**Hydraulic demolition sorting grapple, 500 litres**

**Who needs it**
- Builders of lorry cranes, who hang it under their own rotator and sell the crane complete.
- Their customers sort and load rubble, branches and sand.

**Work**
- Rated volume 500 L, heaped.
- Lifted load 4 t.
- Grip 20 kN between the closed edges.
- Closes from fully open in 2 s or less.
- The jaws move in step, so that the load hangs under the crane tip.
- It keeps its grip if the flow stops or a hose fails.

**Fits the crane**
- Oil: 220 bar, 80 L/min. Ports G1/2, quick couplings ISO 7241, DN12.
- Rotator shaft 69 mm, with a 30 mm cross pin.
- Some builders use their own adapter: four M16 on a 180 mm circle.
- The crane has the control valve, relief valve and filter. There is no electric supply.

**Size and mass**
- Standing open, without hoses: at most 1,900 mm across the jaws, 1,200 mm along the edges and 800 mm high, to stow behind the cab.
- At most 480 kg without the rotator.

**Life outdoors**
- Rain, grit and knocks every day.
- Cutting edges are changed on site with hand tools.
- Every pivot that turns in work can be greased without dismantling.

**Volume, cost and maker**
- 150 a year.
- Works cost aim: €4,500.
- The maker is a heavy-plate fabricator. There is no budget for patterns or dies, and one fitter with a hoist does the assembly.

## Design

**What the jaws must survive**

1. **Three load cases size the steel.**
   - Lifting: 4 t is 39 kN on the pivots.
   - Open bite: the jaws close on a rigid block as wide as their opening.
   - Jam: one jaw is stuck against the head while the cylinder still drives the other.

   The last two are far harder than the lift.

**Gripping hard under an 800 mm height**

2. **One cylinder lies across the head.** Its pins are 629 mm apart when retracted. Stood upright on the shafts' line, 312 mm above the ground, it would reach 941 mm. Two cylinders anchored to the head would fit, but each would need the full thrust, with a second piston, gland and set of seals to pay for. One floating cylinder pushes both jaws with its whole thrust.

3. **Extending closes the jaws.** V-shaped yokes run from each cylinder end back to the nearer jaw's levers, so the full piston area grips. An 85 mm bore gives 22 N/mm² × 5,675 mm² = 124.8 kN. Pulling with the 45 mm rod's side would give 89.9 kN, and only 16.2 kN at the edges.

4. **Bore 85, not 80 or 90.** Shut, the thrust acts 131 mm above the shafts and the edges lie 723 mm below: 124.8 × 130.7 / 723.4 = 22.6 kN, before friction. An 80 mm bore would give 19.98 kN and miss the 20 even without friction. A 90 mm bore would give 25 kN, but 424 mm of stroke would then take 2.02 s at 80 L/min. The 85 mm bore takes 1.8 s.

**Keeping two jaws in step**

5. **A diagonal link, not gear sectors.** A floating cylinder lets the easier jaw run ahead. Toothed sectors would cure that, but they need cut teeth that work in grit. A link 220 mm between pins, pinned 100 mm from each shaft, needs little more than plate and two pins. The jaws agree at both ends of travel and to about a degree between.

6. **The jam sizes the link.** With the jaws open, 124.8 kN × 140 / 71 mm = 246 kN. Two 15 mm S355 strips have 55 mm of metal beside each pin hole: 149 N/mm². The link sits on one side, so the pivot tube carries about half its torque across, 8.7 kN m. The 101.6 × 14 tube sees 59 N/mm² in torsion, and clears the link's eyes by 4 mm.

**Jaws that carry a 56 kN bite**

7. **Arms carry the blade, not the shell alone.** Open bite is 124.8 × 140 / 312 = 56.0 kN a blade. A shell carrying that alone would need about 23 mm, some 110 kg more for the pair, and would break the mass limit. The shell is 6 mm. Two 20 mm arms per jaw run down inside it and 80 mm onto a 20 mm lip. Between pivot and top beam the arm is 130 mm deep at its thinnest, with about 254 N/mm².

8. **Cut plate, not castings.** At 150 a year, with no budget for patterns, laser-cut S355 and sawn section suit the cost aim best. Most shapes stay flat, and the arms' notches locate the top beam for welding.

9. **Blades are turned, then replaced.** Each is 170 × 15 wear steel, 450 HB, bevelled on both edges. Seven countersunk M14 screws go into the tapped lip and end flush inside.

**A head that holds the shafts together**

10. **One folded plate.** In open bite each shaft is pushed outward by 124.8 + 56.0 = 181 kN, and the head ties the two together. A 20 mm inverted U does this without a welded corner. Its underside is 282 mm above the shafts, which leaves about 10 mm over the pipe fittings when the cylinder rides highest. At 270 mm they would strike it.

11. **Main shafts of 60 mm 42CrMo4.** In open bite each end takes 90 kN at 43.5 mm from hub bush to head bush: 3.9 kN m, or 187 N/mm² against a yield of about 650. The jam is harder, most of all on the driven jaw's shaft when the left jaw is stuck, because link and cylinder then push the right jaw the same way. The link carries 124.8 × 140 / 85 = 206 kN, 157 of it at its own end; with 62 from the cylinder, 33° apart, that makes 212 kN, or about 440 N/mm². A 40 mm shaft would see about 1,480, over twice the yield: it would bend, and that could drop a load.

12. **Yokes.** Each leg pulls 66 kN through at least 15 × 50 mm: 88 N/mm² or less. Its 19° spread makes 21 kN of side thrust, so a web joins the two plates of each lever fork.

13. **The rotator socket bolts on.** It is bored 70 mm for the 69 mm shaft. Its flange uses the four M16 holes, so builders can fit their own adapter.

**Oil, hoses and a grip that stays**

14. **A pilot-operated check valve sits on the barrel.** No hose lies between it and the closing side. A 4 t load tries to open each jaw with 19.6 kN × 142.5 mm = 2.8 kN m; the cylinder closes with 16.3. At 80 L/min in, opening pushes 111 L/min back through the valve, so it is one rated for 120 L/min, not 80.

15. **Hoses.** Two DN12 hoses, rated for 275 bar, rise from the valve. They bend at no less than 130 mm radius and keep a free loop with the jaws open. A steel pipe feeds the rod end.

**Bought parts:** valve, hoses, couplings, seals, spring-steel bushes and pins, pipe fittings, screws, nuts, nipples and a dee shackle.

**Making**
- Plates: laser-cut S355. The head and yoke straps are bent, the shells rolled.
- Bosses, hubs and sleeves: turned, welded in jigs, then bored in line, because welding moves them. The link's two bosses are bored earlier, on their flat levers.
- Pins and shafts: 42CrMo4, turned, induction-hardened and ground.
- Barrel: tube bought honed, which saves a honing operation. Gland and piston: turned C45.
- Weldments: painted, with the bores masked.

**Assembly**
1. Press the bushes into the jaws and bolt on the blades.
2. Pin the link to the right jaw, then to the left.
3. Build the cylinder, with its valve and both yokes, on the bench.
4. Lower it in and fit the four yoke pins.
5. Lower the head over the pivots, push the shafts through and lock them.
6. Fit the hoses, grease, bleed and test at 220 bar.

**Service:** with the jaws shut, the yoke pins stand outside the head's cheeks and draw out sideways. Ten nipples feed the shafts, yoke pins and link pins. The cylinder pins only take up misalignment and have none.

**Check against the brief**

| Target | Verdict |
|---|---|
| 500 L heaped | Missed for loose material. Level with the shells' upper ends the section is about 0.21 m², so 210 L, and a loose heap won't add 290 L. To be tested with branches. Only larger shells would cure it, and their longer reach costs grip and mass: does the buyer want them, or a lower rating? |
| 4 t lift | To be tested by proof load |
| 20 kN grip | To be tested: 22.6 kN before friction. Friction may take 2.6 kN at most: to be measured at the edges |
| Close in 2 s | Met: 1.8 s at 80 L/min |
| In step | Met: about 1° at worst |
| Holds without flow or after a hose fails | To be tested, with the flow cut and with the closing hose off |
| 1,900 × 1,200 × 800 mm | Met: 1,651 × 1,050 × 694 mm |
| 480 kg | To be weighed: estimated 445 kg, 35 under the limit |
| Rotator, bolt circle, ports, couplings | Met: 70 mm bore for the 69 mm shaft, 30.5 mm hole for the 30 mm pin, four M16 on 180 mm, G1/2, ISO 7241 DN12; no electrics |
| Edges changed on site | Met: one hexagon key |
| Greasing | Met: ten bushes turn in work, each with its own nipple |
| €4,500 | Not costed: plate, labour and bought parts must be priced before release |
| Rain, grit and knocks | Not shown: the welds' fatigue life must be worked out, the pivots tried in grit, and hoses and valve against knocks |
| Fabricator, one fitter with a hoist | No made piece needs a casting pattern or forging die; bending on the maker's own press tools and assembly by one fitter are to be tried |

**Weak spots**
- Oil runs at 17 m/s in the 10 mm drillings as the jaws close, and at up to 24 m/s as they open, which costs pressure while the jaws move. The loss must be worked out; wider drillings would cut it.
- The arm tails share the bite with shell and cheeks. That region needs a strain test.
- In a jam the obstacle also loads the stuck jaw's shaft. What it adds there must still be worked out, because a bent shaft could drop a load.
- The pivots have no seals; grease alone keeps grit out. Their wear needs a trial in grit; if it is too fast, hubs, sleeves and the link's bosses must get seals.

**To the buyer:** The model that follows doesn't have the larger shells. The grab isn't released until the stuck jaw's shaft is worked out for a jam, the other open sums and tests are done, and the volume is settled with you.

design.py (build123d, millimetres) builds the pieces and their assembly, and ends with product, the parts list, where each made piece names the folder of its shop programs. Its other words: bodies: what moves as one, the first standing still; joins: how the copies of a body hold; joints: a tree, each at 0 in the pose drawn; stops: copies that meet at the end of a range; loops: pins that close a linkage; order: each copy with the way it comes from, and how far; show: about six seconds of the product at work; stands: false if it is held, hung or bolted down; mounted: what a wall, door or bench holds; slack: loose by nature, but captive; part_of: the larger machine; carries: the load of its use; yearly: how many are made in a year; spec: the ratings, loads, sizes and flows of such a product; drives: what moves each axis; tools: tool points with their payload. Part 1 of 2:

FILE: design.py
"""One cylinder floats through the head between two V-shaped yokes. Extending it pulls the
jaws' levers apart and closes the jaws; a diagonal timing link keeps them in step."""
from math import asin, atan2, cos, degrees, hypot, pi, radians, sin, sqrt, tan

from build123d import *


# ---------------------------------------------------------------- fits
PLAY = 0.1  # comes off every pin and shaft
GRIP = 0.04  # split bushes and spring pins as pressed in; free, they are some 0.5 over their seats
FIT_UP = 0.2  # gap between cut or machined pieces that are welded
STOCK_GAP = 1.2  # over a hollow section, which is rolled to 1% of its size
FLOAT = 1  # end play at each side of a pivot
JIG_PLAY = 0.5  # where two jig-welded faces meet a pin or a yoke; more would let the yoke's legs bend
LEAD_IN, TIP = 1, 2  # chamfers of bores and of pins
UNDERCUT, CENTRE_D = (2.5, 0.3), 6  # width and depth under a pin's head; centre holes

# ---------------------------------------------------------------- axes
SHAFT_X, SHAFT_Z = 142.5, 312
LEVER = (-100, 140)  # the yoke pin from its shaft, jaw open
YOKE_REACH = 272  # yoke pin to cylinder pin
EAR_R, EAR_DIP = 100, 12  # link pins from their shafts; the lower one's angle under the shafts' line, jaws shut

# ---------------------------------------------------------------- pins and bushes
SHAFT_D, SHAFT_L, SHAFT_SEAT = 60, 490, 70
SHAFT_HEAD_D, SHAFT_HEAD_T, HEAD_LEDGE = 82, 10, 36  # the head's flat lies on a ledge of the boss
PIN_D, PIN_SEAT = 30, 38  # yoke pins
LINK_PIN_D, EAR_SEAT = 35, 45
PIN_HEAD_D, PIN_HEAD_T, PIN_FLAT = 50, 6, 20  # yoke and link pins
EYE_PIN_D, EYE_SEAT = 40, 50
EYE_HEAD_D, EYE_HEAD_T, EYE_PIN_TAIL = 50, 10, 6
CROSS_D, CROSS_L, PIN_TAIL = 8, 45, 17  # spring pins, and the pin's end beyond its last bore, over 1.5 d past the cross hole's centre
NIPPLE_D, NIPPLE_PITCH, NIPPLE_L, NIPPLE_TAPPED = 10, 1, 6, 9  # DIN 71412 A, M10 x 1
RECESS_D, RECESS_DEEP = 20, 12
GREASE_D, GREASE_OUT_D, GREASE_PAST = 9, 4, 4  # each drilling runs just past its outlet, in the middle of a bush
RING_D, RING_T = 78, 8
BOLT_D, BOLT_PITCH, BOLT_L, BOLT_AF, BOLT_HEAD, BOLT_TAPPED = 16, 2, 30, 24, 14, 26
BOLT_BORE, BOLT_NIPPLE_CORE = 6, 11
SLIT = 2

# ---------------------------------------------------------------- jaw, from its shaft: x outward, y up
JAW_W = 1000
ARM_T, ARM_Y = 20, 160
LEVER_T, LEVER_Y = 20, 80
ROOT_R, LEVER_TIP_R, EAR_TIP_R = 64, 40, 55
NECK, CREST, THROAT = (22, 193, -60), (376, 199, 120), (363, -20, -170)
FINGER = 14  # the arm's depth over the beam
NOTCH_R = 8  # the arm's notch takes a beam with the smallest corners of EN 10219
TAIL_LAP, TAIL_TOE = 80, 6  # the arm's tail runs down the shell onto the lip, and takes the blade's load from there
TUBE_D, TUBE_WALL, TUBE_L = 101.6, 14, 380  # the wall carries the timing link with one jaw blocked
TUBE_SEAT, TUBE_RUN_OUT = 100.5, 2  # skimmed from each end to the inner lever, to the least size that such pipe has
HUB_L, HUB_COLLAR_D, HUB_COLLAR_T = 50, 92, 5
HUB_SEAT, HUB_SEAT_L = 82, 47  # bored in the tube's ends, over the widest bore that such pipe has
LEVER_BOSS_D, LEVER_BOSS_L, LEVER_STEP = 54, 25, PIN_HEAD_T
EAR_BOSS_D, EAR_BOSS_L = 64, 30
BRIDGE_L, BRIDGE_T = 81, 15  # it stands on the pivot tube, and ends a bead's width short of the yoke's sleeve
BRIDGE_LEAN = 4  # degrees inward of the lever's centre line, between the yoke's leg and the timing link
BEAM, BEAM_WALL, BEAM_R, BEAM_AT, BEAM_TILT = 80, 5, 10, (418, 244), -14
SHELL_T, SHELL_R, SHELL_TURN, SHELL_AT = 6, 258, 43, (396, -74)
LIP_X = SHELL_AT[0] + SHELL_R - SHELL_T
LIP_T, LIP_W, LIP_TOP = 20, 150, -122
BLADE_T, BLADE_W = 15, 170
BEVEL, LAND = 30, 4  # of lip and blade
BLADE_BOLTS, BLADE_PITCH, BLADE_BOLT_L = 7, 150, BLADE_T + LIP_T  # they end flush inside the lip
BLADE_BOLT_D, BLADE_BOLT_PITCH, SINK_D = 14, 2, 30.8  # ISO 10642 M14
BLADE_HOLE, M16_HOLE = 15.5, 17.5
SINK_DEEP = (SINK_D - BLADE_BOLT_D) / 2
CHEEK_T, PAD_T, CORNER_T, RIB_T = 15, 10, 10, 15
CHEEK_LAND, CHEEK_RIM = 8, 8  # beyond the shell, and round the beam
CHEEK_INSIDE = [(353, 196, 40), (534, 68, 200), (556, -107, 120)]
CHEEK_WAIST = 60
PAD = [(424, 260, 18), (414, 190, 25), (515, 86, 18), (549, 124, 25), (459, 245, 30)]
CORNER_TIP, CORNER_TOP, CORNER_LIFT = (450, -244), (546, 20), 6
RIB_END, RIB_TOE, RIB_BACK = 33, 6, (562, 184)
HOOK_FEET = (70, 150)  # along the shell
HOOK = [(524, 250, 60), (506, 304, 16), (477, 304, 4), (477, 292, 3), (496, 284, 10), (490, 250, 30)]
STAY_D, STAY_ROOT, STAY_END_Y = 20, (68, 44), 476
BLADE_L = JAW_W + 2 * CHEEK_T
EDGE = (LIP_X + LIP_T, -SHAFT_Z)  # the cutting edge
BOLT_ROW = EDGE[1] + BLADE_W / 2
BEVEL_W = (BLADE_T - LAND) / tan(radians(BEVEL))
LIP_NOSE, LIP_LAND = LIP_TOP - LIP_W, LAND + LIP_T - BLADE_T
BLADE_HOLES = [BLADE_PITCH * (i - (BLADE_BOLTS - 1) / 2) for i in range(BLADE_BOLTS)]

# ---------------------------------------------------------------- timing link
# With one jaw blocked it holds the other against the cylinder, up to 246 kN: 150 N/mm2 across its eyes, 165 across the ears.
STRIP_T, STRIP_W, STRIP_EYE_R, STRIP_BLEND = 15, 56, 45, 40
STRIP_FLOAT = FLOAT + FIT_UP  # at each side of an ear's boss, so that the hubs take the jaws' side thrust first
LINK_BRIDGE_L, LINK_BRIDGE_T, LINK_BRIDGE_AT = 36, 10, 16  # off the middle, where neither lever sweeps
KEEPER_W = 25

# ---------------------------------------------------------------- head, from the middle of the shafts' line
HEAD_T, HEAD_Y, HEAD_TOP, HEAD_W = 20, 218, 302, 228  # the cheeks stand 7 clear of the yoke pins' heads
HEAD_CROWN, SHOULDER, HEAD_BEND_R = 118, 38, 30  # half the flat top, and the shoulders' slope
HEAD_WAIST, HEAD_WAIST_R, LOBE_R, HEAD_HEM = 150, 90, 58, -20
WINDOW, WINDOW_Z, WINDOW_R = 88, 100, 6
HEAD_BOSS_D, HEAD_BOSS_L, HEAD_STEP, HEAD_BUSH_L = 96, 44, 8, 35
HEAD_BOSS_Y = TUBE_L / 2 + HUB_COLLAR_T + FLOAT
FLANGE_D, FLANGE_T, FLANGE_PCD, FLANGE_BOLT_L = 228, 15, 180, 65
SOCKET_D, SOCKET_H, SOCKET_BORE, SOCKET_MOUTH = 110, 65, 70, 6  # for a rotator's 69 mm shaft
SOCKET_PIN_D, SOCKET_PIN_Z, SOCKET_PIN_MOUTH = 30.5, 32, 3  # for its 30 mm cross pin
SPIGOT_D, SPIGOT_L = 88, 25
SHACKLE_D, SHACKLE_PIN, SHACKLE_GAP, SHACKLE_L, SHACKLE_EYE, SHACKLE_Z = 16, 19, 27, 60, 40, 18
SHACKLE_HOLE = 21

# ---------------------------------------------------------------- yoke, from its cylinder pin
STRAP_T, STRAP_R, STRAP_SPREAD = 15, 40, 19
STRAP_H, STRAP_END_H = 136, 50
SLEEVE_D, SLEEVE_BUSH_L = 60, 55
SLEEVE_Y = LEVER_Y + LEVER_T + JIG_PLAY
SLEEVE_L = ARM_Y - JIG_PLAY - SLEEVE_Y
APEX_L, APEX_CHAMFER, APEX_CROSS, APEX_CROSS_L = 47, 4, 11, 70
TYPE_W, TYPE_H, TYPE_T, TYPE_AT, TYPE_MARGIN, TYPE_SCREW_D = 100, 64, 1.5, 108, 7, 4

# ---------------------------------------------------------------- cylinder, along its axis from the base pin
BORE, BARREL_D, ROD_D = 85, 100, 45
EYE_D, EYE_H = 70, 80
CAP_T, CAP_SPIGOT, CAP_BACK_D = 18, 5, 68
PISTON_L, PISTON_NOSE_D, PISTON_NOSE_L, PISTON_GAP = 53, 56, 16, 0.6
PISTON_SOCKET, PISTON_SCREW_D, PISTON_SCREW_L, PISTON_SINK_D, PISTON_SINK = 15, 20, 50, 32, 21
PISTON_SCREW_HOLE, PISTON_SCREW_PITCH, ROD_TAPPED, ROD_DRILLED = 22, 2.5, 38, 46
ROD_CORE = PISTON_SCREW_D - PISTON_SCREW_PITCH
ROD_BEVEL = 5  # filled with weld at the eye, under a fillet of the same leg that ends short of the wiper
TRAVEL = 430  # 6 more than shuts the jaws, so that they still grip with play, flex and worn blades
GLAND_L, GLAND_NOSE_D, GLAND_NOSE_L, GLAND_LAND, GLAND_FLANGE = 46, 68, 5, 12, 10
GLAND_THREAD, GLAND_PITCH, GLAND_GAP, RELIEF_W = 90, 2, 0.5, 4.15
SPANNER_D, SPANNER_DEEP, SPANNER_POINT, SPANNER_PCD = 6, 6, 1.8, 72
CORD, CORD_GROOVE, CORD_W, GLAND_CORD_BORE = 3, 2.4, 4.15, 80  # O-rings
BACK_UP_W = 1.4  # the back-up ring lies behind the gland's O-ring, on the side away from the oil
BAND_T, SEAL_T = 1.5, 5  # wear rings and seals, radially
PISTON_BANDS, PISTON_SEAL, PISTON_CORD_AT = [(19, 8), (42, 8)], (30.5, 8), 43  # start, width
ROD_BAND, ROD_SEAL, WIPER, GLAND_CORD_AT = (3, 15), (22, 9), (39, 5), 8
WIPER_T, WIPER_MOUTH, WIPER_L = 4, 50.5, 8  # housing ISO 6195 A for a 45 rod
SQUEEZE = 1.6
PORT_D, PORT_THREAD, PORT_PITCH, PORT_L = 10, 20.955, 1.814, 12  # G1/2, ISO 228
PORT_TAPPED, PORT_CORE, PORT_DEEP = 14, 19, 20
VALVE_L, VALVE_W, VALVE_H, VALVE_SCREWS = 88, 70, 44, (70, 54)
HOSE_PORTS = (20, 58)  # to close, to open
VALVE_SCREW_D, VALVE_SCREW_L, PAD_CORE, PAD_TAPPED, PAD_DRILLED = 6, 55, 5, 13, 14.5
PAD_H, PAD_SKIRT, PAD_AT, PAD_PORT = 12, 13, 57, 14
PORT_BOSS_D, PORT_BOSS_SKIRT, PAD_NOTCH = 24, 2, 38  # the notch leaves room for the boss's weld
VALVE_CORD, VALVE_RECESS_D, VALVE_RECESS = (12, 2.5), 17, 1.9  # the O-ring lies in the boss
VALVE_LIFT = 0.25  # degrees that valve and pipe are raised while the pipe enters the port block
BLOCK_L, BLOCK_W, BLOCK_H, BLOCK_SKIRT, BLOCK_PORT = 44, 35, 49, 3, 34
SADDLE_R = BARREL_D / 2 + FIT_UP
PIPE_D, PIPE_WALL, PIPE_IN = 15, 1.5, 14
FITTING_AF, FITTING_HEX, UNION_L, FERRULE_D, FERRULE_L = 27, 8, 28, 25, 32
STUD_CORD, STUD_RECESS_D, STUD_RECESS = (21, 2), 25.8, 1.6  # the O-ring under each fitting
HOSE_D, HOSE_BORE, HOSE_IN = 20, 12, 26
HOSE_BEND_R, HOSE_STRAIGHT = 130, 20  # the least radius of EN 857 2SC DN12; straight beyond each ferrule
COUPLER_D, COUPLER_L = 32, 75

CAP_AT = EYE_D / 2
BARREL_AT = CAP_AT + CAP_T
PISTON_AT = BARREL_AT + CAP_SPIGOT
ROD_AT = PISTON_AT + PISTON_L - PISTON_SOCKET
GLAND_AT = PISTON_AT + PISTON_L + TRAVEL
BARREL_L = GLAND_AT + GLAND_L - GLAND_FLANGE - BARREL_AT
GLAND_THREAD_AT = GLAND_NOSE_L + GLAND_LAND + 2
GLAND_THREAD_L = GLAND_L - GLAND_FLANGE - GLAND_THREAD_AT
BASE_PORT_AT = PAD_AT + PAD_PORT
ROD_PORT_AT = GLAND_AT + GLAND_NOSE_L - PORT_D / 2
BLOCK_AT = ROD_PORT_AT - BLOCK_PORT
PAD_TOP = BARREL_D / 2 + PAD_H
PIPE_Z = PAD_TOP + VALVE_H / 2
PIPE_AT = PAD_AT + VALVE_L + UNION_L - PIPE_IN
PIPE_L = BLOCK_AT - UNION_L + PIPE_IN - PIPE_AT
YOKE_X, YOKE_Z = SHAFT_X + LEVER[0], SHAFT_Z + LEVER[1]
APEX_X = YOKE_X + YOKE_REACH
ROD_L = 2 * APEX_X - EYE_D / 2 - ROD_AT


# ---------------------------------------------------------------- plane geometry
def polar(r, angle, centre=(0, 0)):
    return centre[0] + r * cos(radians(angle)), centre[1] + r * sin(radians(angle))


def beam(out, up):
    """A point from the beam's centre, along its faces."""
    return polar(up, BEAM_TILT + 90, polar(out, BEAM_TILT, BEAM_AT))


def shell(along, off=0):
    """A point along the shell's upper flat from the end of its roll, off its outer face."""
    return polar(along, SHELL_TURN + 90, polar(SHELL_R + off, SHELL_TURN, SHELL_AT))


def shell_meets(point, normal):
    """How far along the shell's upper flat its inner face crosses the line through point."""
    return (Vector(point) - Vector(shell(0, -SHELL_T))).dot(normal) / Vector(polar(1, SHELL_TURN + 90)).dot(normal)


SWING = degrees(atan2(EDGE[0], -EDGE[1]) + asin((SHAFT_X - PLAY) / hypot(*EDGE)))  # 76, until the blades meet
LEVER_R, LEVER_ANGLE = hypot(*LEVER), degrees(atan2(LEVER[1], LEVER[0]))
LEDGE_ANGLE = 90 + SWING  # the ledges lie level when the jaws are shut
STROKE = 2 * (polar(LEVER_R, LEVER_ANGLE - SWING)[0] - LEVER[0])  # 423
LOW_EAR, HIGH_EAR = polar(EAR_R, 180 + EAR_DIP + SWING), polar(EAR_R, 180 - EAR_DIP)
LOW_PIN = Vector(SHAFT_X + LOW_EAR[0], 0, SHAFT_Z + LOW_EAR[1])
HIGH_PIN = Vector(-SHAFT_X - HIGH_EAR[0], 0, SHAFT_Z + HIGH_EAR[1])
LINK_L = (HIGH_PIN - LOW_PIN).length  # 220
BEAM_FACE = Vector(polar(1, BEAM_TILT))
SHELL_FLAT = shell_meets(beam(BEAM / 2, 0), BEAM_FACE)

# The strap's legs run to the sleeves' axis, and are coped there to the sleeves' round.
STRAP_OUT = STRAP_R + STRAP_T
STRAP_LEG = (YOKE_REACH + STRAP_R * sin(radians(STRAP_SPREAD))) / cos(radians(STRAP_SPREAD))
COPE_R = SLEEVE_D / 2 + PLAY
STRAP_LEVEL = 20  # each leg keeps the full height so far from the bend
TYPE_HOLES = [(sx * (TYPE_W / 2 - TYPE_MARGIN), sy * (TYPE_H / 2 - TYPE_MARGIN)) for sx in (1, -1) for sy in (1, -1)]

STAY_FROM = Vector(STAY_ROOT[0], ARM_Y + ARM_T, STAY_ROOT[1])
STAY_TO = Vector(beam(-BEAM / 2, 0)[0], STAY_END_Y, beam(-BEAM / 2, 0)[1])
STAY_L = (STAY_TO - STAY_FROM).length


def belt(circles):
    """The outline drawn taut round circles (x, y, r), anticlockwise; r is negative in a hollow and 0 at a corner."""
    runs = []
    for (x0, y0, r0), (x1, y1, r1) in zip(circles, circles[1:] + circles[:1]):
        way = degrees(atan2(y1 - y0, x1 - x0) - asin((r1 - r0) / hypot(x1 - x0, y1 - y0)))
        runs.append((polar(r0, way - 90, (x0, y0)), polar(r1, way - 90, (x1, y1)), polar(1, way)))
    with BuildSketch() as sketch:
        with BuildLine():
            for (start, end, way), after, circle in zip(runs, runs[1:] + runs[:1], circles[1:] + circles[:1]):
                Line(start, end)
                if circle[2]:
                    TangentArc(end, after[0], tangent=way)
        make_face()
    return sketch.sketch


def rounded(corners):
    """The outline through corners (x, y, r), each rounded by its r."""
    with BuildSketch() as sketch:
        Polygon(*[corner[:2] for corner in corners], align=None)
        for x, y, r in corners:
            if r:
                fillet(sketch.vertices().sort_by_distance((x, y, 0))[0], r)
    return sketch.sketch


def half_section(points):
    """A turned piece's half section through (diameter, z)."""
    with BuildSketch(Plane.XZ) as sketch:
        Polygon(*[(d / 2, z) for d, z in points], align=None)
    return sketch.sketch


def bore_section(d, start, end):
    """A bore with its lead-ins, from end back to start."""
    return [(d + 2 * LEAD_IN, end), (d, end - LEAD_IN), (d, start + LEAD_IN), (d + 2 * LEAD_IN, start)]


def boss_section(d, bore, length, edge=LEAD_IN):
    return half_section([(d - 2 * LEAD_IN, 0), (d, LEAD_IN), (d, length - edge), (d - 2 * edge, length), *bore_section(bore, 0, length)])


def groove(d, floor, start, width):
    return [(d, start), (floor, start), (floor, start + width), (d, start + width)]


UP = (0, 0, 1)
ON_BASE = (Align.CENTER, Align.CENTER, Align.MIN)
FROM_TOP = (Align.CENTER, Align.CENTER, Align.MAX)


# ---------------------------------------------------------------- jaw
TUBE_HOLE = TUBE_SEAT + 2 * FIT_UP


def make_arm():
    """Its notch closes round the beam up to the shell; the beam is pushed in endwise, and lies against the notch's floor and lower side."""
    half, toe = BEAM / 2, LIP_TOP - TAIL_LAP
    inside = half - NOTCH_R
    with BuildPart() as arm:
        extrude(belt([
            (0, 0, ROOT_R), THROAT, (LIP_X - TAIL_TOE, toe, 0), (LIP_X, toe, 0), (*SHELL_AT, SHELL_R - SHELL_T),
            (*shell(shell_meets(beam(half + STOCK_GAP, 0), BEAM_FACE), -SHELL_T), 0), (*beam(inside + STOCK_GAP, -inside), -NOTCH_R),
            (*beam(-inside, -inside), -NOTCH_R), (*beam(-inside, inside + STOCK_GAP), -NOTCH_R),
            (*beam(half, half + STOCK_GAP), 0), (*beam(half, half + FINGER), 0), CREST, NECK, (*LEVER, LEVER_TIP_R)]), ARM_T, dir=UP)
        Hole(TUBE_HOLE / 2)
        with Locations(LEVER):
            Hole(LEVER_BOSS_D / 2 + FIT_UP)
    return arm.part


def lead_ins(part, d):
    return part.edges().filter_by(GeomType.CIRCLE).filter_by(lambda edge: abs(edge.radius - d / 2) < 0.01).sort_by(Axis.Z)


def inner_lever(*ears):
    """The inner plate of a lever fork, with or without an ear for the timing link"""
    with BuildPart() as lever:
        extrude(belt([(0, 0, ROOT_R), (*LEVER, LEVER_TIP_R), *[(*ear, EAR_TIP_R) for ear in ears]]), LEVER_T, dir=UP)
        Hole(TUBE_HOLE / 2)
        with Locations(LEVER):
            Hole(LEVER_BOSS_D / 2 + FIT_UP)
        for ear in ears:
            with Locations(ear):
                Hole(EAR_BOSS_D / 2 + FIT_UP)
    return lever.part


def make_inner_lever():
    return inner_lever()


def make_low_ear_lever():
    return inner_lever(LOW_EAR)


def make_high_ear_lever():
    return inner_lever(HIGH_EAR)


def make_fork_bridge():
    """The web that makes one member of arm and inner lever, against the side thrust of the yoke's leg; fillets of 8 all round"""
    with BuildPart() as bridge:
        Box(BRIDGE_L, ARM_Y - LEVER_Y - LEVER_T, BRIDGE_T, align=Align.MIN)
    return bridge.part


def make_pivot_tube():
    end, bore = TUBE_L / 2, TUBE_D - 2 * TUBE_WALL
    seat = [(TUBE_D, LEVER_Y - TUBE_RUN_OUT), (TUBE_SEAT, LEVER_Y), (TUBE_SEAT, end - LEAD_IN), (TUBE_SEAT - 2 * LEAD_IN, end),
            *bore_section(HUB_SEAT, 0, end)[:2], (HUB_SEAT, end - HUB_SEAT_L), (bore, end - HUB_SEAT_L)]
    with BuildPart() as tube:
        revolve(half_section(seat + [(d, -z) for d, z in reversed(seat)]), Axis.Z)
    return tube.part


HUB_D = HUB_SEAT - FIT_UP
HUB_SPIGOT = HUB_L - HUB_COLLAR_T


def make_pivot_hub():
    with BuildPart() as hub:
        revolve(half_section([(HUB_D - 2 * LEAD_IN, 0), (HUB_D, LEAD_IN), (HUB_D, HUB_SPIGOT), (HUB_COLLAR_D, HUB_SPIGOT),
                              (HUB_COLLAR_D, HUB_L), *bore_section(SHAFT_SEAT, 0, HUB_L)]), Axis.Z)
    return hub.part


def stepped_boss(d, bore, length, step, flat):
    """A boss whose face is sunk but for a ledge, which keeps the pin's head from turning."""
    with BuildPart() as boss:
        revolve(boss_section(d, bore, length), Axis.Z)
        with Locations((0, flat + JIG_PLAY, length - step)):
            Box(d, d, step, align=(Align.CENTER, Align.MAX, Align.MIN), mode=Mode.SUBTRACT)
    return boss.part


def make_outer_lever_boss():
    return stepped_boss(LEVER_BOSS_D, PIN_SEAT, LEVER_BOSS_L + LEVER_STEP, LEVER_STEP, PIN_FLAT)


def make_inner_lever_boss():
    with BuildPart() as boss:
        revolve(boss_section(LEVER_BOSS_D, PIN_SEAT, LEVER_BOSS_L), Axis.Z)
    return boss.part


def make_ear_boss():
    with BuildPart() as boss:
        revolve(boss_section(EAR_BOSS_D, EAR_SEAT, EAR_BOSS_L), Axis.Z)
    return boss.part


def make_top_beam():
    with BuildPart() as top_beam:
        with BuildSketch():
            RectangleRounded(BEAM, BEAM, BEAM_R)
            RectangleRounded(BEAM - 2 * BEAM_WALL, BEAM - 2 * BEAM_WALL, BEAM_R - BEAM_WALL, mode=Mode.SUBTRACT)
        extrude(amount=JAW_W / 2, both=True)
    return top_beam.part


def make_shell():
    with BuildPart() as plate:
        with BuildSketch():
            with BuildLine():
                for off in (0, -SHELL_T):
                    roll = CenterArc(SHELL_AT, SHELL_R + off, 0, SHELL_TURN)
                    Line((LIP_X + SHELL_T + off, LIP_TOP), roll @ 0)
                    Line(roll @ 1, shell(SHELL_FLAT, off))
                Line((LIP_X, LIP_TOP), (LIP_X + SHELL_T, LIP_TOP))
                Line(shell(SHELL_FLAT), shell(SHELL_FLAT, -SHELL_T))
            make_face()
        extrude(amount=JAW_W / 2, both=True)
    return plate.part


def make_lip():
    """Lies with its outer face on z = 0 and its row of tapped holes along x; the nose, toward -y, is bevelled."""
    nose, back = LIP_NOSE - BOLT_ROW, LIP_TOP - BOLT_ROW
    with BuildPart() as lip:
        with BuildSketch(Plane.YZ):
            Polygon((nose, 0), (back, 0), (back, LIP_T), (nose + BEVEL_W, LIP_T), (nose, LIP_LAND), align=None)
        extrude(amount=BLADE_L / 2, both=True)
        with Locations(*[(x, 0) for x in BLADE_HOLES]):
            Hole(BLADE_BOLT_D / 2)
    return lip.part


def make_blade():
    """Bevelled on both edges, so that it can be turned when worn."""
    half = BLADE_W / 2
    with BuildPart() as blade:
        with BuildSketch(Plane.YZ):
            Polygon((-half, 0), (half, 0), (half, LAND), (half - BEVEL_W, BLADE_T), (BEVEL_W - half, BLADE_T), (-half, LAND), align=None)
        extrude(amount=BLADE_L / 2, both=True)
        with Locations(*[(x, 0, BLADE_T) for x in BLADE_HOLES]):
            CounterSinkHole(BLADE_HOLE / 2, SINK_D / 2, counter_sink_angle=90)
    return blade.part


def cheek_outline():
    rim, back = BEAM / 2 + CHEEK_RIM, LIP_X + SHELL_T + CHEEK_LAND
    knee = SHELL_AT[1] + (SHELL_R + CHEEK_LAND) * tan(radians(SHELL_TURN / 2))
    return rounded([(LIP_X, LIP_NOSE + BEVEL_W + 6, 0), (LIP_X, LIP_TOP + FIT_UP, 0), (back, LIP_TOP + FIT_UP, 0),
                    (back, knee, SHELL_R + CHEEK_LAND), (*shell(CHEEK_WAIST, CHEEK_LAND), 150),
                    (*beam(rim + 6, rim), 30), (*beam(-rim, rim), 22), *CHEEK_INSIDE])


def make_cheek():
    with BuildPart() as cheek:
        extrude(cheek_outline(), CHEEK_T, dir=UP)
    return cheek.part


def make_cheek_pad():
    with BuildPart() as pad:
        extrude(rounded(PAD), PAD_T, dir=UP)
    return pad.part


def make_corner_plate():
    """Butts against the cheek's inner edge and the lip's nose."""
    x, heel = EDGE[0] - FLOAT, LIP_NOSE + BEVEL_W
    with BuildPart() as plate:
        extrude(rounded([(*CORNER_TIP, 4), (x, EDGE[1] + CORNER_LIFT, 0), (x, LIP_NOSE - FLOAT, 0), (x - LIP_LAND, LIP_NOSE - FLOAT, 0),
                         (LIP_X - FIT_UP, heel - FLOAT, 0), (LIP_X - FIT_UP, LIP_TOP, 0), (*CORNER_TOP, 0)]), CORNER_T, dir=UP)
        extrude(Pos(-FIT_UP, 0) * cheek_outline(), CORNER_T, dir=UP, mode=Mode.SUBTRACT)
        with Locations((CORNER_TOP[0], CORNER_TOP[1] - 30)):  # the point is cropped
            Box(100, 100, 2 * CORNER_T, align=(Align.CENTER, Align.MIN, Align.CENTER), mode=Mode.SUBTRACT)
    return plate.part


def make_rib():
    top, toe = beam(BEAM / 2, BEAM / 2 + FINGER), polar(SHELL_R + RIB_TOE, RIB_END, SHELL_AT)
    with BuildPart() as rib:
        with BuildSketch():
            with BuildLine():
                foot = CenterArc(SHELL_AT, SHELL_R + FIT_UP, RIB_END, SHELL_TURN - RIB_END)
                Polyline(foot @ 1, shell(SHELL_FLAT - 12, FIT_UP), beam(BEAM / 2, 16), top)
                ThreePointArc(top, RIB_BACK, toe)
                Line(toe, foot @ 0)
            make_face()
        extrude(amount=RIB_T, dir=UP)
    return rib.part


def make_back_hook():
    with BuildPart() as hook:
        extrude(rounded([(*shell(HOOK_FEET[1]), 0), (*shell(HOOK_FEET[0]), 0), *HOOK]), RIB_T, dir=UP)
    return hook.part


def stay_seat(side):
    """A stay's own axes in its jaw, and the arm's and the beam's faces as it sees them."""
    start, end = (Vector(p.X, side * p.Y, p.Z) for p in (STAY_FROM, STAY_TO))
    way, arm_face, beam_face = (end - start).normalized(), Vector(0, side, 0), Vector(BEAM_FACE.X, 0, BEAM_FACE.Y)
    seat = Plane(start, x_dir=arm_face - way * arm_face.dot(way), z_dir=way)
    return seat, [Vector(n.dot(seat.x_dir), n.dot(seat.y_dir), n.dot(way)) for n in (arm_face, beam_face)]


def make_left_stay():
    root, end = stay_seat(1)[1]
    with BuildPart() as stay:
        with Locations((0, 0, STAY_L / 2)):
            Cylinder(STAY_D / 2, STAY_L + 4 * STAY_D)
        split(bisect_by=Plane((0, 0, 0), z_dir=root), keep=Keep.TOP)
        split(bisect_by=Plane((0, 0, STAY_L), z_dir=end), keep=Keep.BOTTOM)
    return stay.part


def make_right_stay():
    with BuildPart() as stay:
        add(mirror(make_left_stay(), Plane.XZ, mode=Mode.PRIVATE))
    return stay.part


LINK_GAP = EAR_BOSS_L + 2 * STRIP_FLOAT


def make_timing_strip():
    with BuildPart() as strip:
        with BuildSketch():
            Rectangle(LINK_L, STRIP_W)
            with GridLocations(LINK_L, 0, 2, 1):
                Circle(STRIP_EYE_R)
        extrude(amount=STRIP_T)
        fillet(strip.edges().filter_by(Axis.Z).filter_by_position(Axis.X, -LINK_L / 2, LINK_L / 2).filter_by(lambda edge: abs(edge.center().Y) > 1), STRIP_BLEND)
        with GridLocations(LINK_L, 0, 2, 1):
            Hole(LINK_PIN_D / 2)
        chamfer(lead_ins(strip, LINK_PIN_D), LEAD_IN)
    return strip.part


def make_link_bridge():
    """Joins the strips' lower edges, while a jig holds their outer faces to the pins' grip; no side thrust reaches the spring pins"""
    with BuildPart() as bridge:
        Box(LINK_BRIDGE_L, LINK_GAP + STRIP_T, LINK_BRIDGE_T, align=ON_BASE)
    return bridge.part


def make_pin_keeper():
    """Lies between the flats of the link pins' heads, and keeps them from turning in the strips"""
    with BuildPart() as keeper:
        Box(LINK_L - 2 * (PIN_FLAT + JIG_PLAY), KEEPER_W, PIN_HEAD_T, align=ON_BASE)
    return keeper.part


# ---------------------------------------------------------------- head
def head_face(top):
    """The head's outline seen along the shafts, up to the height top."""
    half = HEAD_W / 2
    right = [(SHAFT_X - LOBE_R - 12, HEAD_HEM - 12, -12), (SHAFT_X, 0, LOBE_R), (half + HEAD_WAIST_R, HEAD_WAIST, -HEAD_WAIST_R), (half, top, 0)]
    return belt(right + [(-x, z, r) for x, z, r in reversed(right)])


FLANGE_HOLES = [polar(FLANGE_PCD / 2, 45 + 90 * i) for i in range(4)]


def make_head_plate():
    def fold(inset, radius):
        y, top, crown = HEAD_Y - inset, HEAD_TOP - inset, HEAD_CROWN - inset * tan(radians(SHOULDER / 2))
        side = [(y, -2 * LOBE_R - inset, 0), (y, top - (y - crown) * tan(radians(SHOULDER)), radius), (crown, top, radius)]
        return Plane.YZ * rounded(side + [(-y, z, r) for y, z, r in reversed(side)])

    with BuildPart() as plate:
        extrude(fold(0, HEAD_BEND_R + HEAD_T), SHAFT_X + 2 * LOBE_R, both=True)
        extrude(fold(HEAD_T, HEAD_BEND_R), SHAFT_X + 2 * LOBE_R, both=True, mode=Mode.SUBTRACT)
        extrude(Plane.XZ * head_face(HEAD_TOP + 1), HEAD_Y + 1, both=True, mode=Mode.INTERSECT)
        with BuildSketch(Plane.XZ):
            with GridLocations(2 * SHAFT_X, 0, 2, 1):
                Circle(HEAD_BOSS_D / 2 + FIT_UP)
            with Locations((0, WINDOW_Z)):
                RectangleRounded(WINDOW, WINDOW, WINDOW_R)
        extrude(amount=HEAD_Y, both=True, mode=Mode.SUBTRACT)
        with BuildSketch(Plane.XZ):
            with Locations((0, SHACKLE_Z)):
                Circle(SHACKLE_HOLE / 2)
        extrude(amount=HEAD_Y, mode=Mode.SUBTRACT)
        with Locations((0, 0, HEAD_TOP)):
            Hole(SPIGOT_D / 2 + FIT_UP, HEAD_T)
            with Locations(*FLANGE_HOLES):
                Hole(M16_HOLE / 2, HEAD_T)
    return plate.part


def make_stepped_head_boss():
    return stepped_boss(HEAD_BOSS_D, SHAFT_SEAT, HEAD_BOSS_L, HEAD_STEP, HEAD_LEDGE)


def make_plain_head_boss():
    with BuildPart() as boss:
        revolve(boss_section(HEAD_BOSS_D, SHAFT_SEAT, HEAD_BOSS_L), Axis.Z)
    return boss.part


def make_adapter_flange():
    with BuildPart() as flange:
        Cylinder(FLANGE_D / 2, FLANGE_T, align=ON_BASE)
        Hole(SPIGOT_D / 2 + FIT_UP)
        with Locations(*FLANGE_HOLES):
            Hole(M16_HOLE / 2)
    return flange.part


def make_socket():
    """Takes a rotator's 69 mm shaft and its 30 mm cross pin; the spigot centres it in the head."""
    with BuildPart() as socket:
        revolve(half_section([(SPIGOT_D - 2 * LEAD_IN, -SPIGOT_L), (SPIGOT_D, LEAD_IN - SPIGOT_L), (SPIGOT_D, 0), (SOCKET_D, 0),
                              (SOCKET_D, SOCKET_H - 2), (SOCKET_D - 4, SOCKET_H), (SOCKET_BORE + 2 * SOCKET_MOUTH, SOCKET_H),
                              (SOCKET_BORE, SOCKET_H - SOCKET_MOUTH), (SOCKET_BORE, -SPIGOT_L)]), Axis.Z)
        with Locations((0, 0, SOCKET_PIN_Z)):
            Cylinder(SOCKET_PIN_D / 2, SOCKET_D + 2, rotation=(90, 0, 0), mode=Mode.SUBTRACT)
        with Locations(*[Plane((0, side * SOCKET_D / 2, SOCKET_PIN_Z), z_dir=(0, side, 0)) for side in (1, -1)]):
            Cone(SOCKET_PIN_D / 2 - 1, SOCKET_PIN_D / 2 + SOCKET_PIN_MOUTH, SOCKET_PIN_MOUTH + 1, align=FROM_TOP, mode=Mode.SUBTRACT)
    return socket.part


# ---------------------------------------------------------------- shafts and pins: z = 0 under the head, shank toward -z
SHAFT_SHANK = SHAFT_L - SHAFT_HEAD_T
SHAFT_Y = HEAD_BOSS_Y + HEAD_BOSS_L - HEAD_STEP  # under its head
RING_RECESS = SHAFT_SHANK - SHAFT_Y - HEAD_BOSS_Y - HEAD_BOSS_L - FLOAT / 2
YOKE_PIN_Y = ARM_Y + LEVER_BOSS_L
YOKE_PIN_GRIP = YOKE_PIN_Y - (LEVER_Y + LEVER_T - LEVER_BOSS_L)
LINK_Y = LEVER_Y + LEVER_T / 2
LINK_PIN_GRIP = LINK_GAP + 2 * STRIP_T
LINK_PIN_Y = LINK_Y - LINK_PIN_GRIP / 2
HUB_Y = TUBE_L / 2 + HUB_COLLAR_T - HUB_L / 2  # the middle of a hub's bush
NEAR_OUTLET, FAR_OUTLET = HUB_Y - SHAFT_Y, -HUB_Y - SHAFT_Y  # for grease
YOKE_PIN_OUTLET, LINK_PIN_OUTLET = SLEEVE_Y + SLEEVE_L / 2 - YOKE_PIN_Y, -LINK_PIN_GRIP / 2
APEX_Z = EYE_H / 2 + FLOAT
EYE_PIN_GRIP = 2 * (APEX_Z + APEX_L)


def pin_section(d, length, head_d, head_t):
    d -= PLAY
    return half_section([(0, -length), (d - 2 * TIP, -length), (d, TIP - length), *groove(d, d - 2 * UNDERCUT[1], -UNDERCUT[0], UNDERCUT[0])[:3], (head_d, 0),
                         (head_d, head_t - TIP), (head_d - 2 * TIP, head_t), (0, head_t)])


def greaseway(face, outlet, turn=0):
    """The nipple's recess and thread, and the drilling from there to a bush; it comes out square to the load"""
    floor, point = outlet - GREASE_PAST, GREASE_D / 2 / tan(radians(70))
    with BuildPart() as way:
        revolve(half_section([(0, face), (RECESS_D, face), (RECESS_D, face - RECESS_DEEP), (NIPPLE_D, face - RECESS_DEEP),
                              (NIPPLE_D, face - RECESS_DEEP - NIPPLE_TAPPED), (GREASE_D, face - RECESS_DEEP - NIPPLE_TAPPED),
                              (GREASE_D, floor), (0, floor - point)]), Axis.Z)
        with Locations(Pos(0, 0, outlet) * Rot(0, 0, turn)):
            Cylinder(GREASE_OUT_D / 2, SHAFT_D, rotation=(-90, 0, 0), align=ON_BASE)
    return way.part


BOLT_CORE, BOLT_DRILLED = BOLT_D - BOLT_PITCH, BOLT_TAPPED + 4 * BOLT_PITCH


def make_main_shaft():
    end, point = -SHAFT_SHANK, tan(radians(20)) / 2
    with BuildPart() as shaft:
        revolve(pin_section(SHAFT_D, SHAFT_SHANK, SHAFT_HEAD_D, SHAFT_HEAD_T), Axis.Z)
        with Locations((0, HEAD_LEDGE, 0)):
            Box(2 * SHAFT_HEAD_D, SHAFT_HEAD_D, SHAFT_HEAD_T, align=(Align.CENTER, Align.MIN, Align.MIN), mode=Mode.SUBTRACT)
        add(greaseway(SHAFT_HEAD_T, NEAR_OUTLET), mode=Mode.SUBTRACT)
        revolve(half_section([(0, end), (BOLT_D, end), (BOLT_D, end + BOLT_TAPPED), (BOLT_CORE, end + BOLT_TAPPED), (BOLT_CORE, end + BOLT_DRILLED),
                              (GREASE_D, end + BOLT_DRILLED + (BOLT_CORE - GREASE_D) * point), (GREASE_D, FAR_OUTLET + GREASE_PAST),
                              (0, FAR_OUTLET + GREASE_PAST + GREASE_D * point)]), Axis.Z, mode=Mode.SUBTRACT)
        with Locations((0, 0, FAR_OUTLET)):
            Cylinder(GREASE_OUT_D / 2, SHAFT_D, rotation=(-90, 0, 0), align=ON_BASE, mode=Mode.SUBTRACT)
    return shaft.part


def make_shaft_ring():
    """Caps the shaft's far end; z = 0 on that end."""
    with BuildPart() as ring:
        revolve(half_section([(RING_D, -RING_RECESS), (RING_D, RING_T - TIP), (RING_D - 2 * TIP, RING_T), (M16_HOLE, RING_T), (M16_HOLE, 0),
                              (SHAFT_D + 2 * FIT_UP, 0), (SHAFT_D + 2 * FIT_UP, -RING_RECESS)]), Axis.Z)
    return ring.part


def make_grease_bolt():
    """M16, drilled through and tapped for a nipple."""
    with BuildPart() as bolt:
        with BuildSketch():
            RegularPolygon(BOLT_AF / 2, 6, major_radius=False)
        extrude(amount=BOLT_HEAD)
        revolve(half_section([(0, -BOLT_L), (BOLT_D - 3, -BOLT_L), (BOLT_D, 1.5 - BOLT_L), *groove(BOLT_D, BOLT_D - 3, -RELIEF_W, RELIEF_W)[:3], (0, 0)]), Axis.Z)
        with Locations((0, 0, BOLT_HEAD)):
            Hole(BOLT_BORE / 2)
            CounterBoreHole(GREASE_D / 2, NIPPLE_D / 2, NIPPLE_TAPPED, BOLT_NIPPLE_CORE)
            with Locations((0, 0, -BOLT_NIPPLE_CORE)):
                Cone(0, GREASE_D / 2, GREASE_D / 2 * tan(radians(20)), align=FROM_TOP, mode=Mode.SUBTRACT)
    return bolt.part


YOKE_PIN_CROSS, LINK_PIN_CROSS = YOKE_PIN_GRIP + JIG_PLAY + CROSS_D / 2, LINK_PIN_GRIP + JIG_PLAY + CROSS_D / 2
EYE_PIN_CROSS = EYE_PIN_GRIP - APEX_CROSS


def crossed_pin(d, length, cross, head_d, head_t):
    with BuildPart() as pin:
        revolve(pin_section(d, length, head_d, head_t), Axis.Z)
        with Locations((0, 0, -cross)):
            Cylinder(CROSS_D / 2, 2 * d, rotation=(90, 0, 0), mode=Mode.SUBTRACT)
    return pin.part


def greased_pin(d, grip, cross, outlet, turn=0):
    with BuildPart() as pin:
        add(crossed_pin(d, grip + PIN_TAIL, cross, PIN_HEAD_D, PIN_HEAD_T))
        with Locations((0, PIN_FLAT, 0)):
            Box(2 * PIN_HEAD_D, PIN_HEAD_D, PIN_HEAD_T, align=(Align.CENTER, Align.MIN, Align.MIN), mode=Mode.SUBTRACT)
        add(greaseway(PIN_HEAD_T, outlet, turn), mode=Mode.SUBTRACT)
    return pin.part


def make_yoke_pin():
    return greased_pin(PIN_D, YOKE_PIN_GRIP, YOKE_PIN_CROSS, YOKE_PIN_OUTLET)


def make_link_pin():
    """Its nipple is reached from below, between the jaws, and the pin comes out that way too"""
    return greased_pin(LINK_PIN_D, LINK_PIN_GRIP, LINK_PIN_CROSS, LINK_PIN_OUTLET, -90)


def make_cylinder_pin():
    return crossed_pin(EYE_PIN_D, EYE_PIN_GRIP + EYE_PIN_TAIL, EYE_PIN_CROSS, EYE_HEAD_D, EYE_HEAD_T)


# ---------------------------------------------------------------- yoke: its cylinder pin on z, its legs toward -x
def leg_face(side):
    """The outer face of a leg: x from the bend toward the sleeve, z outward."""
    out = Vector(polar(1, side * (90 - STRAP_SPREAD)))
    return Plane(out * STRAP_OUT, x_dir=Vector(polar(1, side * (180 - STRAP_SPREAD))), z_dir=out)


def leg_outline(start=0):
    """One leg in the flat, from start to its end."""
    half = [(start, STRAP_H / 2), (STRAP_LEVEL, STRAP_H / 2), (STRAP_LEG, STRAP_END_H / 2)]
    with BuildSketch() as leg:
        Polygon(*[(x, -y) for x, y in half], *half[::-1], align=None)
    return leg.sketch


def make_yoke_strap():
    with BuildPart() as strap:
        with BuildSketch(Plane.XZ.rotated((0, 0, STRAP_SPREAD - 90))):
            with Locations((STRAP_R + STRAP_T / 2, 0)):
                Rectangle(STRAP_T, STRAP_H)
        revolve(axis=Axis.Z, revolution_arc=180 - 2 * STRAP_SPREAD)
        for side in (1, -1):
            extrude(leg_face(side) * leg_outline(), STRAP_T, dir=-leg_face(side).z_dir)
        with Locations((-YOKE_REACH, 0, 0)):
            Cylinder(COPE_R, 2 * ARM_Y, rotation=(90, 0, 0), mode=Mode.SUBTRACT)
        with Locations(leg_face(-1)):  # for the type plate
            with Locations(*[(TYPE_AT + x, y) for x, y in TYPE_HOLES]):
                Hole(TYPE_SCREW_D / 2, STRAP_T)
    return strap.part


def make_yoke_sleeve():
    with BuildPart() as sleeve:
        revolve(boss_section(SLEEVE_D, PIN_SEAT, SLEEVE_L), Axis.Z)
    return sleeve.part


APEX_D = 2 * (STRAP_R - FIT_UP)


def make_upper_apex_boss():
    with BuildPart() as boss:
        revolve(boss_section(APEX_D, EYE_PIN_D, APEX_L, APEX_CHAMFER), Axis.Z)
    return boss.part


def make_lower_apex_boss():
    with BuildPart() as boss:
        add(make_upper_apex_boss())
        with Locations((0, 0, APEX_L - APEX_CROSS)):  # a spring pin locks the cylinder pin here
            Cylinder(CROSS_D / 2, 2 * APEX_D, rotation=(90, 0, 0), mode=Mode.SUBTRACT)
    return boss.part


def make_type_plate():
    with BuildPart() as plate:
        with BuildSketch():
            RectangleRounded(TYPE_W, TYPE_H, 4)
            with Locations(*TYPE_HOLES):
                Circle(4.5 / 2, mode=Mode.SUBTRACT)
        extrude(amount=TYPE_T)
    return plate.part


# ---------------------------------------------------------------- cylinder: z toward the rod's end, x up
def make_cylinder_eye():
    """Its bore on z; the flat, toward -x, is welded to the base cap or the rod."""
    with BuildPart() as eye:
        with BuildSketch():
            Circle(EYE_D / 2)
            Rectangle(EYE_D / 2, EYE_D, align=(Align.MAX, Align.CENTER))
        extrude(amount=EYE_H / 2, both=True)
        Hole(EYE_SEAT / 2)
        chamfer(lead_ins(eye, EYE_SEAT), LEAD_IN)
    return eye.part


CAP_SPIGOT_D = BORE - 2 * FIT_UP
CAP_CONE = (BARREL_D - CAP_BACK_D) / 2


def make_base_cap():
    with BuildPart() as cap:
        revolve(half_section([(0, 0), (CAP_BACK_D, 0), (BARREL_D, CAP_CONE), (BARREL_D, CAP_T), (CAP_SPIGOT_D, CAP_T),
                              (CAP_SPIGOT_D, CAP_T + CAP_SPIGOT - LEAD_IN), (CAP_SPIGOT_D - 2 * LEAD_IN, CAP_T + CAP_SPIGOT), (0, CAP_T + CAP_SPIGOT)]), Axis.Z)
    return cap.part


def make_barrel():
    """Cylinder tube, bought honed to H8 and threaded M90 x 2 for the gland; a cone leads the seals into the bore."""
    thread = BARREL_L - GLAND_THREAD_L
    with BuildPart() as barrel:
        revolve(half_section([(BORE, 0), (BARREL_D, 0), (BARREL_D, BARREL_L), (GLAND_THREAD, BARREL_L), (GLAND_THREAD, thread),
                              (BORE + 2, thread), (BORE, thread - 3)]), Axis.Z)
        with Locations(*[(0, 0, at - BARREL_AT) for at in (BASE_PORT_AT, ROD_PORT_AT)]):
            Cylinder(PORT_D / 2, BARREL_D, rotation=(0, 90, 0), align=ON_BASE, mode=Mode.SUBTRACT)
    return barrel.part


def make_piston_rod():
    with BuildPart() as rod:
        revolve(half_section([(PISTON_SCREW_D, 0), (ROD_D - 2, 0), (ROD_D, 3), (ROD_D, ROD_L - ROD_BEVEL), (ROD_D - 2 * ROD_BEVEL, ROD_L), (0, ROD_L),
                              (0, ROD_DRILLED + ROD_CORE / 2 * tan(radians(20))), (ROD_CORE, ROD_DRILLED), (ROD_CORE, ROD_TAPPED), (PISTON_SCREW_D, ROD_TAPPED)]), Axis.Z)
    return rod.part


PISTON_D, PISTON_SOCKET_D = BORE - PISTON_GAP, ROD_D + PLAY


def make_piston():
    floor = PISTON_L - PISTON_SOCKET
    with BuildPart() as piston:
        revolve(half_section([
            (PISTON_SINK_D, 0), (PISTON_NOSE_D, 0), (PISTON_NOSE_D, PISTON_NOSE_L), (PISTON_D, PISTON_NOSE_L),
            *groove(PISTON_D, BORE - 2 * BAND_T, *PISTON_BANDS[0]), *groove(PISTON_D, BORE - 2 * SEAL_T, *PISTON_SEAL),
            *groove(PISTON_D, BORE - 2 * BAND_T, *PISTON_BANDS[1]), (PISTON_D, PISTON_L),
            (PISTON_SOCKET_D + 2 * LEAD_IN, PISTON_L), (PISTON_SOCKET_D, PISTON_L - LEAD_IN),
            *groove(PISTON_SOCKET_D, ROD_D + 2 * CORD_GROOVE, PISTON_CORD_AT, CORD_W)[::-1], (PISTON_SOCKET_D, floor),
            (PISTON_SCREW_HOLE, floor), (PISTON_SCREW_HOLE, PISTON_SINK), (PISTON_SINK_D, PISTON_SINK)]), Axis.Z)
    return piston.part


GLAND_D, GLAND_BORE, GLAND_NECK = BORE - PLAY, ROD_D + GLAND_GAP, GLAND_L - GLAND_FLANGE


def make_gland():
    with BuildPart() as gland:
        revolve(half_section([
            (GLAND_BORE, 0), (GLAND_NOSE_D, 0), (GLAND_NOSE_D, GLAND_NOSE_L), (GLAND_D - 2 * LEAD_IN, GLAND_NOSE_L), (GLAND_D, GLAND_NOSE_L + LEAD_IN),
            *groove(GLAND_D, BORE - 2 * CORD_GROOVE, GLAND_CORD_AT, CORD_W + BACK_UP_W), (GLAND_D, GLAND_THREAD_AT + 0.5), (GLAND_THREAD, GLAND_THREAD_AT + 3),
            *groove(GLAND_THREAD, GLAND_THREAD - 3, GLAND_NECK - RELIEF_W, RELIEF_W)[:3], (BARREL_D, GLAND_NECK),
            (BARREL_D, GLAND_L - LEAD_IN), (BARREL_D - 2 * LEAD_IN, GLAND_L), (WIPER_MOUTH, GLAND_L), (WIPER_MOUTH, sum(WIPER)),
            *groove(GLAND_BORE, ROD_D + 2 * WIPER_T, *WIPER)[2::-1], *groove(GLAND_BORE, ROD_D + 2 * SEAL_T, *ROD_SEAL)[::-1],
            *groove(GLAND_BORE, ROD_D + 2 * BAND_T, *ROD_BAND)[::-1]]), Axis.Z)
        with Locations((0, 0, GLAND_L)):  # for a face pin spanner
            with PolarLocations(SPANNER_PCD / 2, 2, 90):
                Hole(SPANNER_D / 2, SPANNER_DEEP)
                with Locations((0, 0, -SPANNER_DEEP)):
                    Cone(0, SPANNER_D / 2, SPANNER_POINT, align=FROM_TOP, mode=Mode.SUBTRACT)
    return gland.part


def saddle_block(length, width, height, skirt):
    """A block that sits on the barrel: z = 0 on the barrel's crown, x along it."""
    with BuildPart() as block:
        with BuildSketch(Plane.YZ):
            with Locations((0, height)):
                Rectangle(width, height + skirt, align=(Align.CENTER, Align.MAX))
            with Locations((0, -BARREL_D / 2)):
                Circle(SADDLE_R, mode=Mode.SUBTRACT)
        extrude(amount=length)
    return block.part


VALVE_HOLES = [(VALVE_L / 2 + sx * VALVE_SCREWS[0] / 2, sy * VALVE_SCREWS[1] / 2) for sx in (1, -1) for sy in (1, -1)]


def make_port_boss():
    """Welded all round, so that oil lifts only its own 24 mm: 10 kN, or 33 N/mm2 in a 4 mm throat. z = 0 on the barrel's crown."""
    with BuildPart() as boss:
        add(saddle_block(2 * PORT_BOSS_D, 2 * PORT_BOSS_D, PAD_H, PORT_BOSS_SKIRT).moved(Pos(-PORT_BOSS_D, 0, 0)))
        Cylinder(PORT_BOSS_D / 2, 4 * PAD_H, mode=Mode.INTERSECT)
        with Locations((0, 0, PAD_H)):
            CounterBoreHole(PORT_D / 2, VALVE_RECESS_D / 2, VALVE_RECESS)
    return boss.part


def make_valve_pad():
    """Takes the valve's screws and stays dry: its notch stands clear of the port boss."""
    with BuildPart() as pad:
        add(saddle_block(VALVE_L, VALVE_W, PAD_H, PAD_SKIRT))
        with BuildSketch():
            SlotCenterToCenter(2 * PAD_PORT, PAD_NOTCH)
        extrude(amount=PAD_H + PAD_SKIRT, both=True, mode=Mode.SUBTRACT)
        with Locations(*[(x, y, PAD_H) for x, y in VALVE_HOLES]):
            CounterBoreHole(PAD_CORE / 2, VALVE_SCREW_D / 2, PAD_TAPPED, PAD_DRILLED)
            with Locations((0, 0, -PAD_DRILLED)):
                Cone(0, PAD_CORE / 2, PAD_CORE / 2 * tan(radians(20)), align=FROM_TOP, mode=Mode.SUBTRACT)
    return pad.part

def make_port_block():
    """Turns the pipe's oil down into the rod side; its port is G1/2."""
    axis = PIPE_Z - BARREL_D / 2
    with BuildPart() as block:
        add(saddle_block(BLOCK_L, BLOCK_W, BLOCK_H, BLOCK_SKIRT))
        with Locations(Plane((0, 0, axis), z_dir=(-1, 0, 0))):
            CounterBoreHole(PORT_CORE / 2, PORT_THREAD / 2, PORT_TAPPED, PORT_DEEP)
            Hole(PORT_D / 2, BLOCK_PORT + 2)
        with Locations((BLOCK_PORT, 0, axis + 2)):
            Cylinder(PORT_D / 2, BLOCK_H, align=FROM_TOP, mode=Mode.SUBTRACT)
    return block.part


def make_oil_pipe():
    with BuildPart() as pipe:
        Cylinder(PIPE_D / 2, PIPE_L, align=ON_BASE)
        Hole(PIPE_D / 2 - PIPE_WALL)
    return pipe.part


# ---------------------------------------------------------------- bought parts, to their sizes
def ring(bore, outside, length, slit=0):
    with BuildPart() as part:
        Cylinder(outside / 2, length, align=ON_BASE)
        Hole(bore / 2)
        if slit:
            Box(outside, slit, length, align=(Align.MIN, Align.CENTER, Align.MIN), mode=Mode.SUBTRACT)
    return part.part


def split_bush(bore, seat, length):
    """DIN 1498, of spring steel, as pressed in."""
    with BuildPart() as part:
        revolve(boss_section(seat + GRIP, bore, length), Axis.Z)
        Box(seat, SLIT, length, align=(Align.MIN, Align.CENTER, Align.MIN), mode=Mode.SUBTRACT)
    return part.part


def o_ring(bore, cord):
    with BuildPart() as part:
        Torus((bore + cord) / 2, cord / 2)
    return part.part


def seal(seat, lip, width):
    """A seal whose back lies on the diameter seat, and whose crown is squeezed from the diameter lip."""
    flank = lip + (seat - lip) * 0.55
    with BuildPart() as part:
        revolve(half_section([(seat, 0), (flank, 0), (lip, width * 0.4), (lip, width * 0.6), (flank, width), (seat, width)]), Axis.Z)
    return part.part


def make_wiper():
    """Its foot is snapped into the gland's groove, and its lip stands out through the mouth."""
    foot, seat = WIPER[1] - 0.2, ROD_D + 2 * WIPER_T
    with BuildPart() as wiper:
        revolve(half_section([(ROD_D + 2, 0), (seat, 0), (seat, foot), (WIPER_MOUTH - 1, foot), (ROD_D + 1, WIPER_L), (ROD_D - SQUEEZE, WIPER_L),
                              (ROD_D - SQUEEZE, WIPER_L - 1), (ROD_D + 2, foot - 1)]), Axis.Z)
    return wiper.part


def hexagon(af, height, z=0):
    with BuildPart() as part:
        with BuildSketch(Plane.XY.offset(z)):
            RegularPolygon(af / 2, 6, major_radius=False)
        extrude(amount=height)
        corner = af / cos(radians(30))
        revolve(half_section([(0, z), (af, z), (corner + 1, z + af / 16), (corner + 1, z + height - af / 16), (af, z + height), (0, z + height)]), Axis.Z, mode=Mode.INTERSECT)
    return part.part


def make_flange_bolt():
    with BuildPart() as bolt:
        add(hexagon(24, 10))
        Cylinder(16 / 2, FLANGE_BOLT_L, align=FROM_TOP)
    return bolt.part


def make_nut():
    """ISO 7040 M16, the full-height lock nut."""
    with BuildPart() as nut:
        add(hexagon(24, 14.8))
        with Locations((0, 0, 14.8)):  # the nylon insert's collar
            Cone(22.6 / 2, 19.2 / 2, 4.3, align=ON_BASE)
        Hole(16 / 2)
    return nut.part


def make_blade_bolt():
    with BuildPart() as bolt:
        revolve(half_section([(0, 0), (SINK_D, 0), (BLADE_BOLT_D, -SINK_DEEP), (BLADE_BOLT_D, -BLADE_BOLT_L), (0, -BLADE_BOLT_L)]), Axis.Z)
        with BuildSketch():
            RegularPolygon(10 / 2, 6, major_radius=False)
        extrude(amount=-5, mode=Mode.SUBTRACT)
    return bolt.part


def socket_screw(d, length, head_d, head_t, key):
    with BuildPart() as screw:
        Cylinder(head_d / 2, head_t, align=ON_BASE)
        chamfer(screw.edges().sort_by(Axis.Z)[-1], head_t / (10 if head_t >= d else 1.7))
        Cylinder(d / 2, length, align=FROM_TOP)
        with BuildSketch(Plane.XY.offset(head_t)):
            RegularPolygon(key / 2, 6, major_radius=False)
        extrude(amount=-head_t * 0.55, mode=Mode.SUBTRACT)
    return screw.part


def make_nipple():
    with BuildPart() as nipple:
        add(hexagon(11, 3))
        revolve(half_section([(0, -NIPPLE_L), (NIPPLE_D, -NIPPLE_L), (NIPPLE_D, 0), (5, 0), (5, 5.5), (6.5, 7), (6.5, 8), (4, 10), (0, 10)]), Axis.Z)
    return nipple.part


def make_shackle():
    """A dee shackle: its pin on y, its bow hanging down."""
    half, bend = (SHACKLE_GAP + SHACKLE_D) / 2, SHACKLE_PIN / 2 + SHACKLE_L - SHACKLE_GAP / 2
    with BuildPart() as shackle:
        with BuildLine(Plane.YZ) as bow:
            Line((-half, 0), (-half, -bend))
            CenterArc((0, -bend), half, 180, 180)
            Line((half, -bend), (half, 0))
        with BuildSketch():
            with Locations((0, -half)):
                Circle(SHACKLE_D / 2 - 0.5)
        sweep(path=bow.line)
        with Locations((0, half, 0), (0, -half, 0)):
            Cylinder(SHACKLE_EYE / 2, SHACKLE_D, rotation=(90, 0, 0))
        Cylinder(SHACKLE_PIN / 2, 4 * half, rotation=(90, 0, 0), mode=Mode.SUBTRACT)
    return shackle.part


SHACKLE_W = SHACKLE_GAP + 2 * SHACKLE_D


def make_shackle_pin():
    with BuildPart() as pin:
        revolve(half_section([(0, -SHACKLE_W), (SHACKLE_PIN, -SHACKLE_W), (SHACKLE_PIN, SHACKLE_D - SHACKLE_W), (SHACKLE_PIN - 0.5, SHACKLE_D - SHACKLE_W),
                              (SHACKLE_PIN - 0.5, 0), (26, 0), (26, 3), (20, 7), (0, 7)]), Axis.Z)
    return pin.part


def make_check_valve():
    """Flanged on the pad. Oil that closes passes the poppet and is held; oil that opens lifts it by a pilot piston, and goes on by the pipe."""
    with BuildPart() as valve:
        Box(VALVE_L, VALVE_W, VALVE_H, align=(Align.MIN, Align.CENTER, Align.MIN))
        chamfer(valve.edges().filter_by(Axis.Z), 2)
        with Locations(*VALVE_HOLES):
            Hole(6.6 / 2)
        with Locations(*[(x, 0, VALVE_H) for x in HOSE_PORTS]):
            CounterBoreHole(PORT_D / 2, PORT_THREAD / 2, PORT_TAPPED, VALVE_H / 2 + PORT_D)
        with Locations(Plane((VALVE_L, 0, VALVE_H / 2), z_dir=(1, 0, 0))):
            CounterBoreHole(PORT_D / 2 - 0.2, PORT_THREAD / 2, PORT_TAPPED, VALVE_L - HOSE_PORTS[1])
        with Locations(Plane((PAD_PORT, 0, 0), z_dir=(0, 0, -1))):
            Hole(PORT_D / 2, VALVE_H / 2 + 1)
        with Locations((PAD_PORT, 0, VALVE_H / 2 - 5)):
            Cylinder(PORT_D / 2 - 0.2, HOSE_PORTS[0] - PAD_PORT, rotation=(0, 90, 0), align=ON_BASE, mode=Mode.SUBTRACT)
    return valve.part
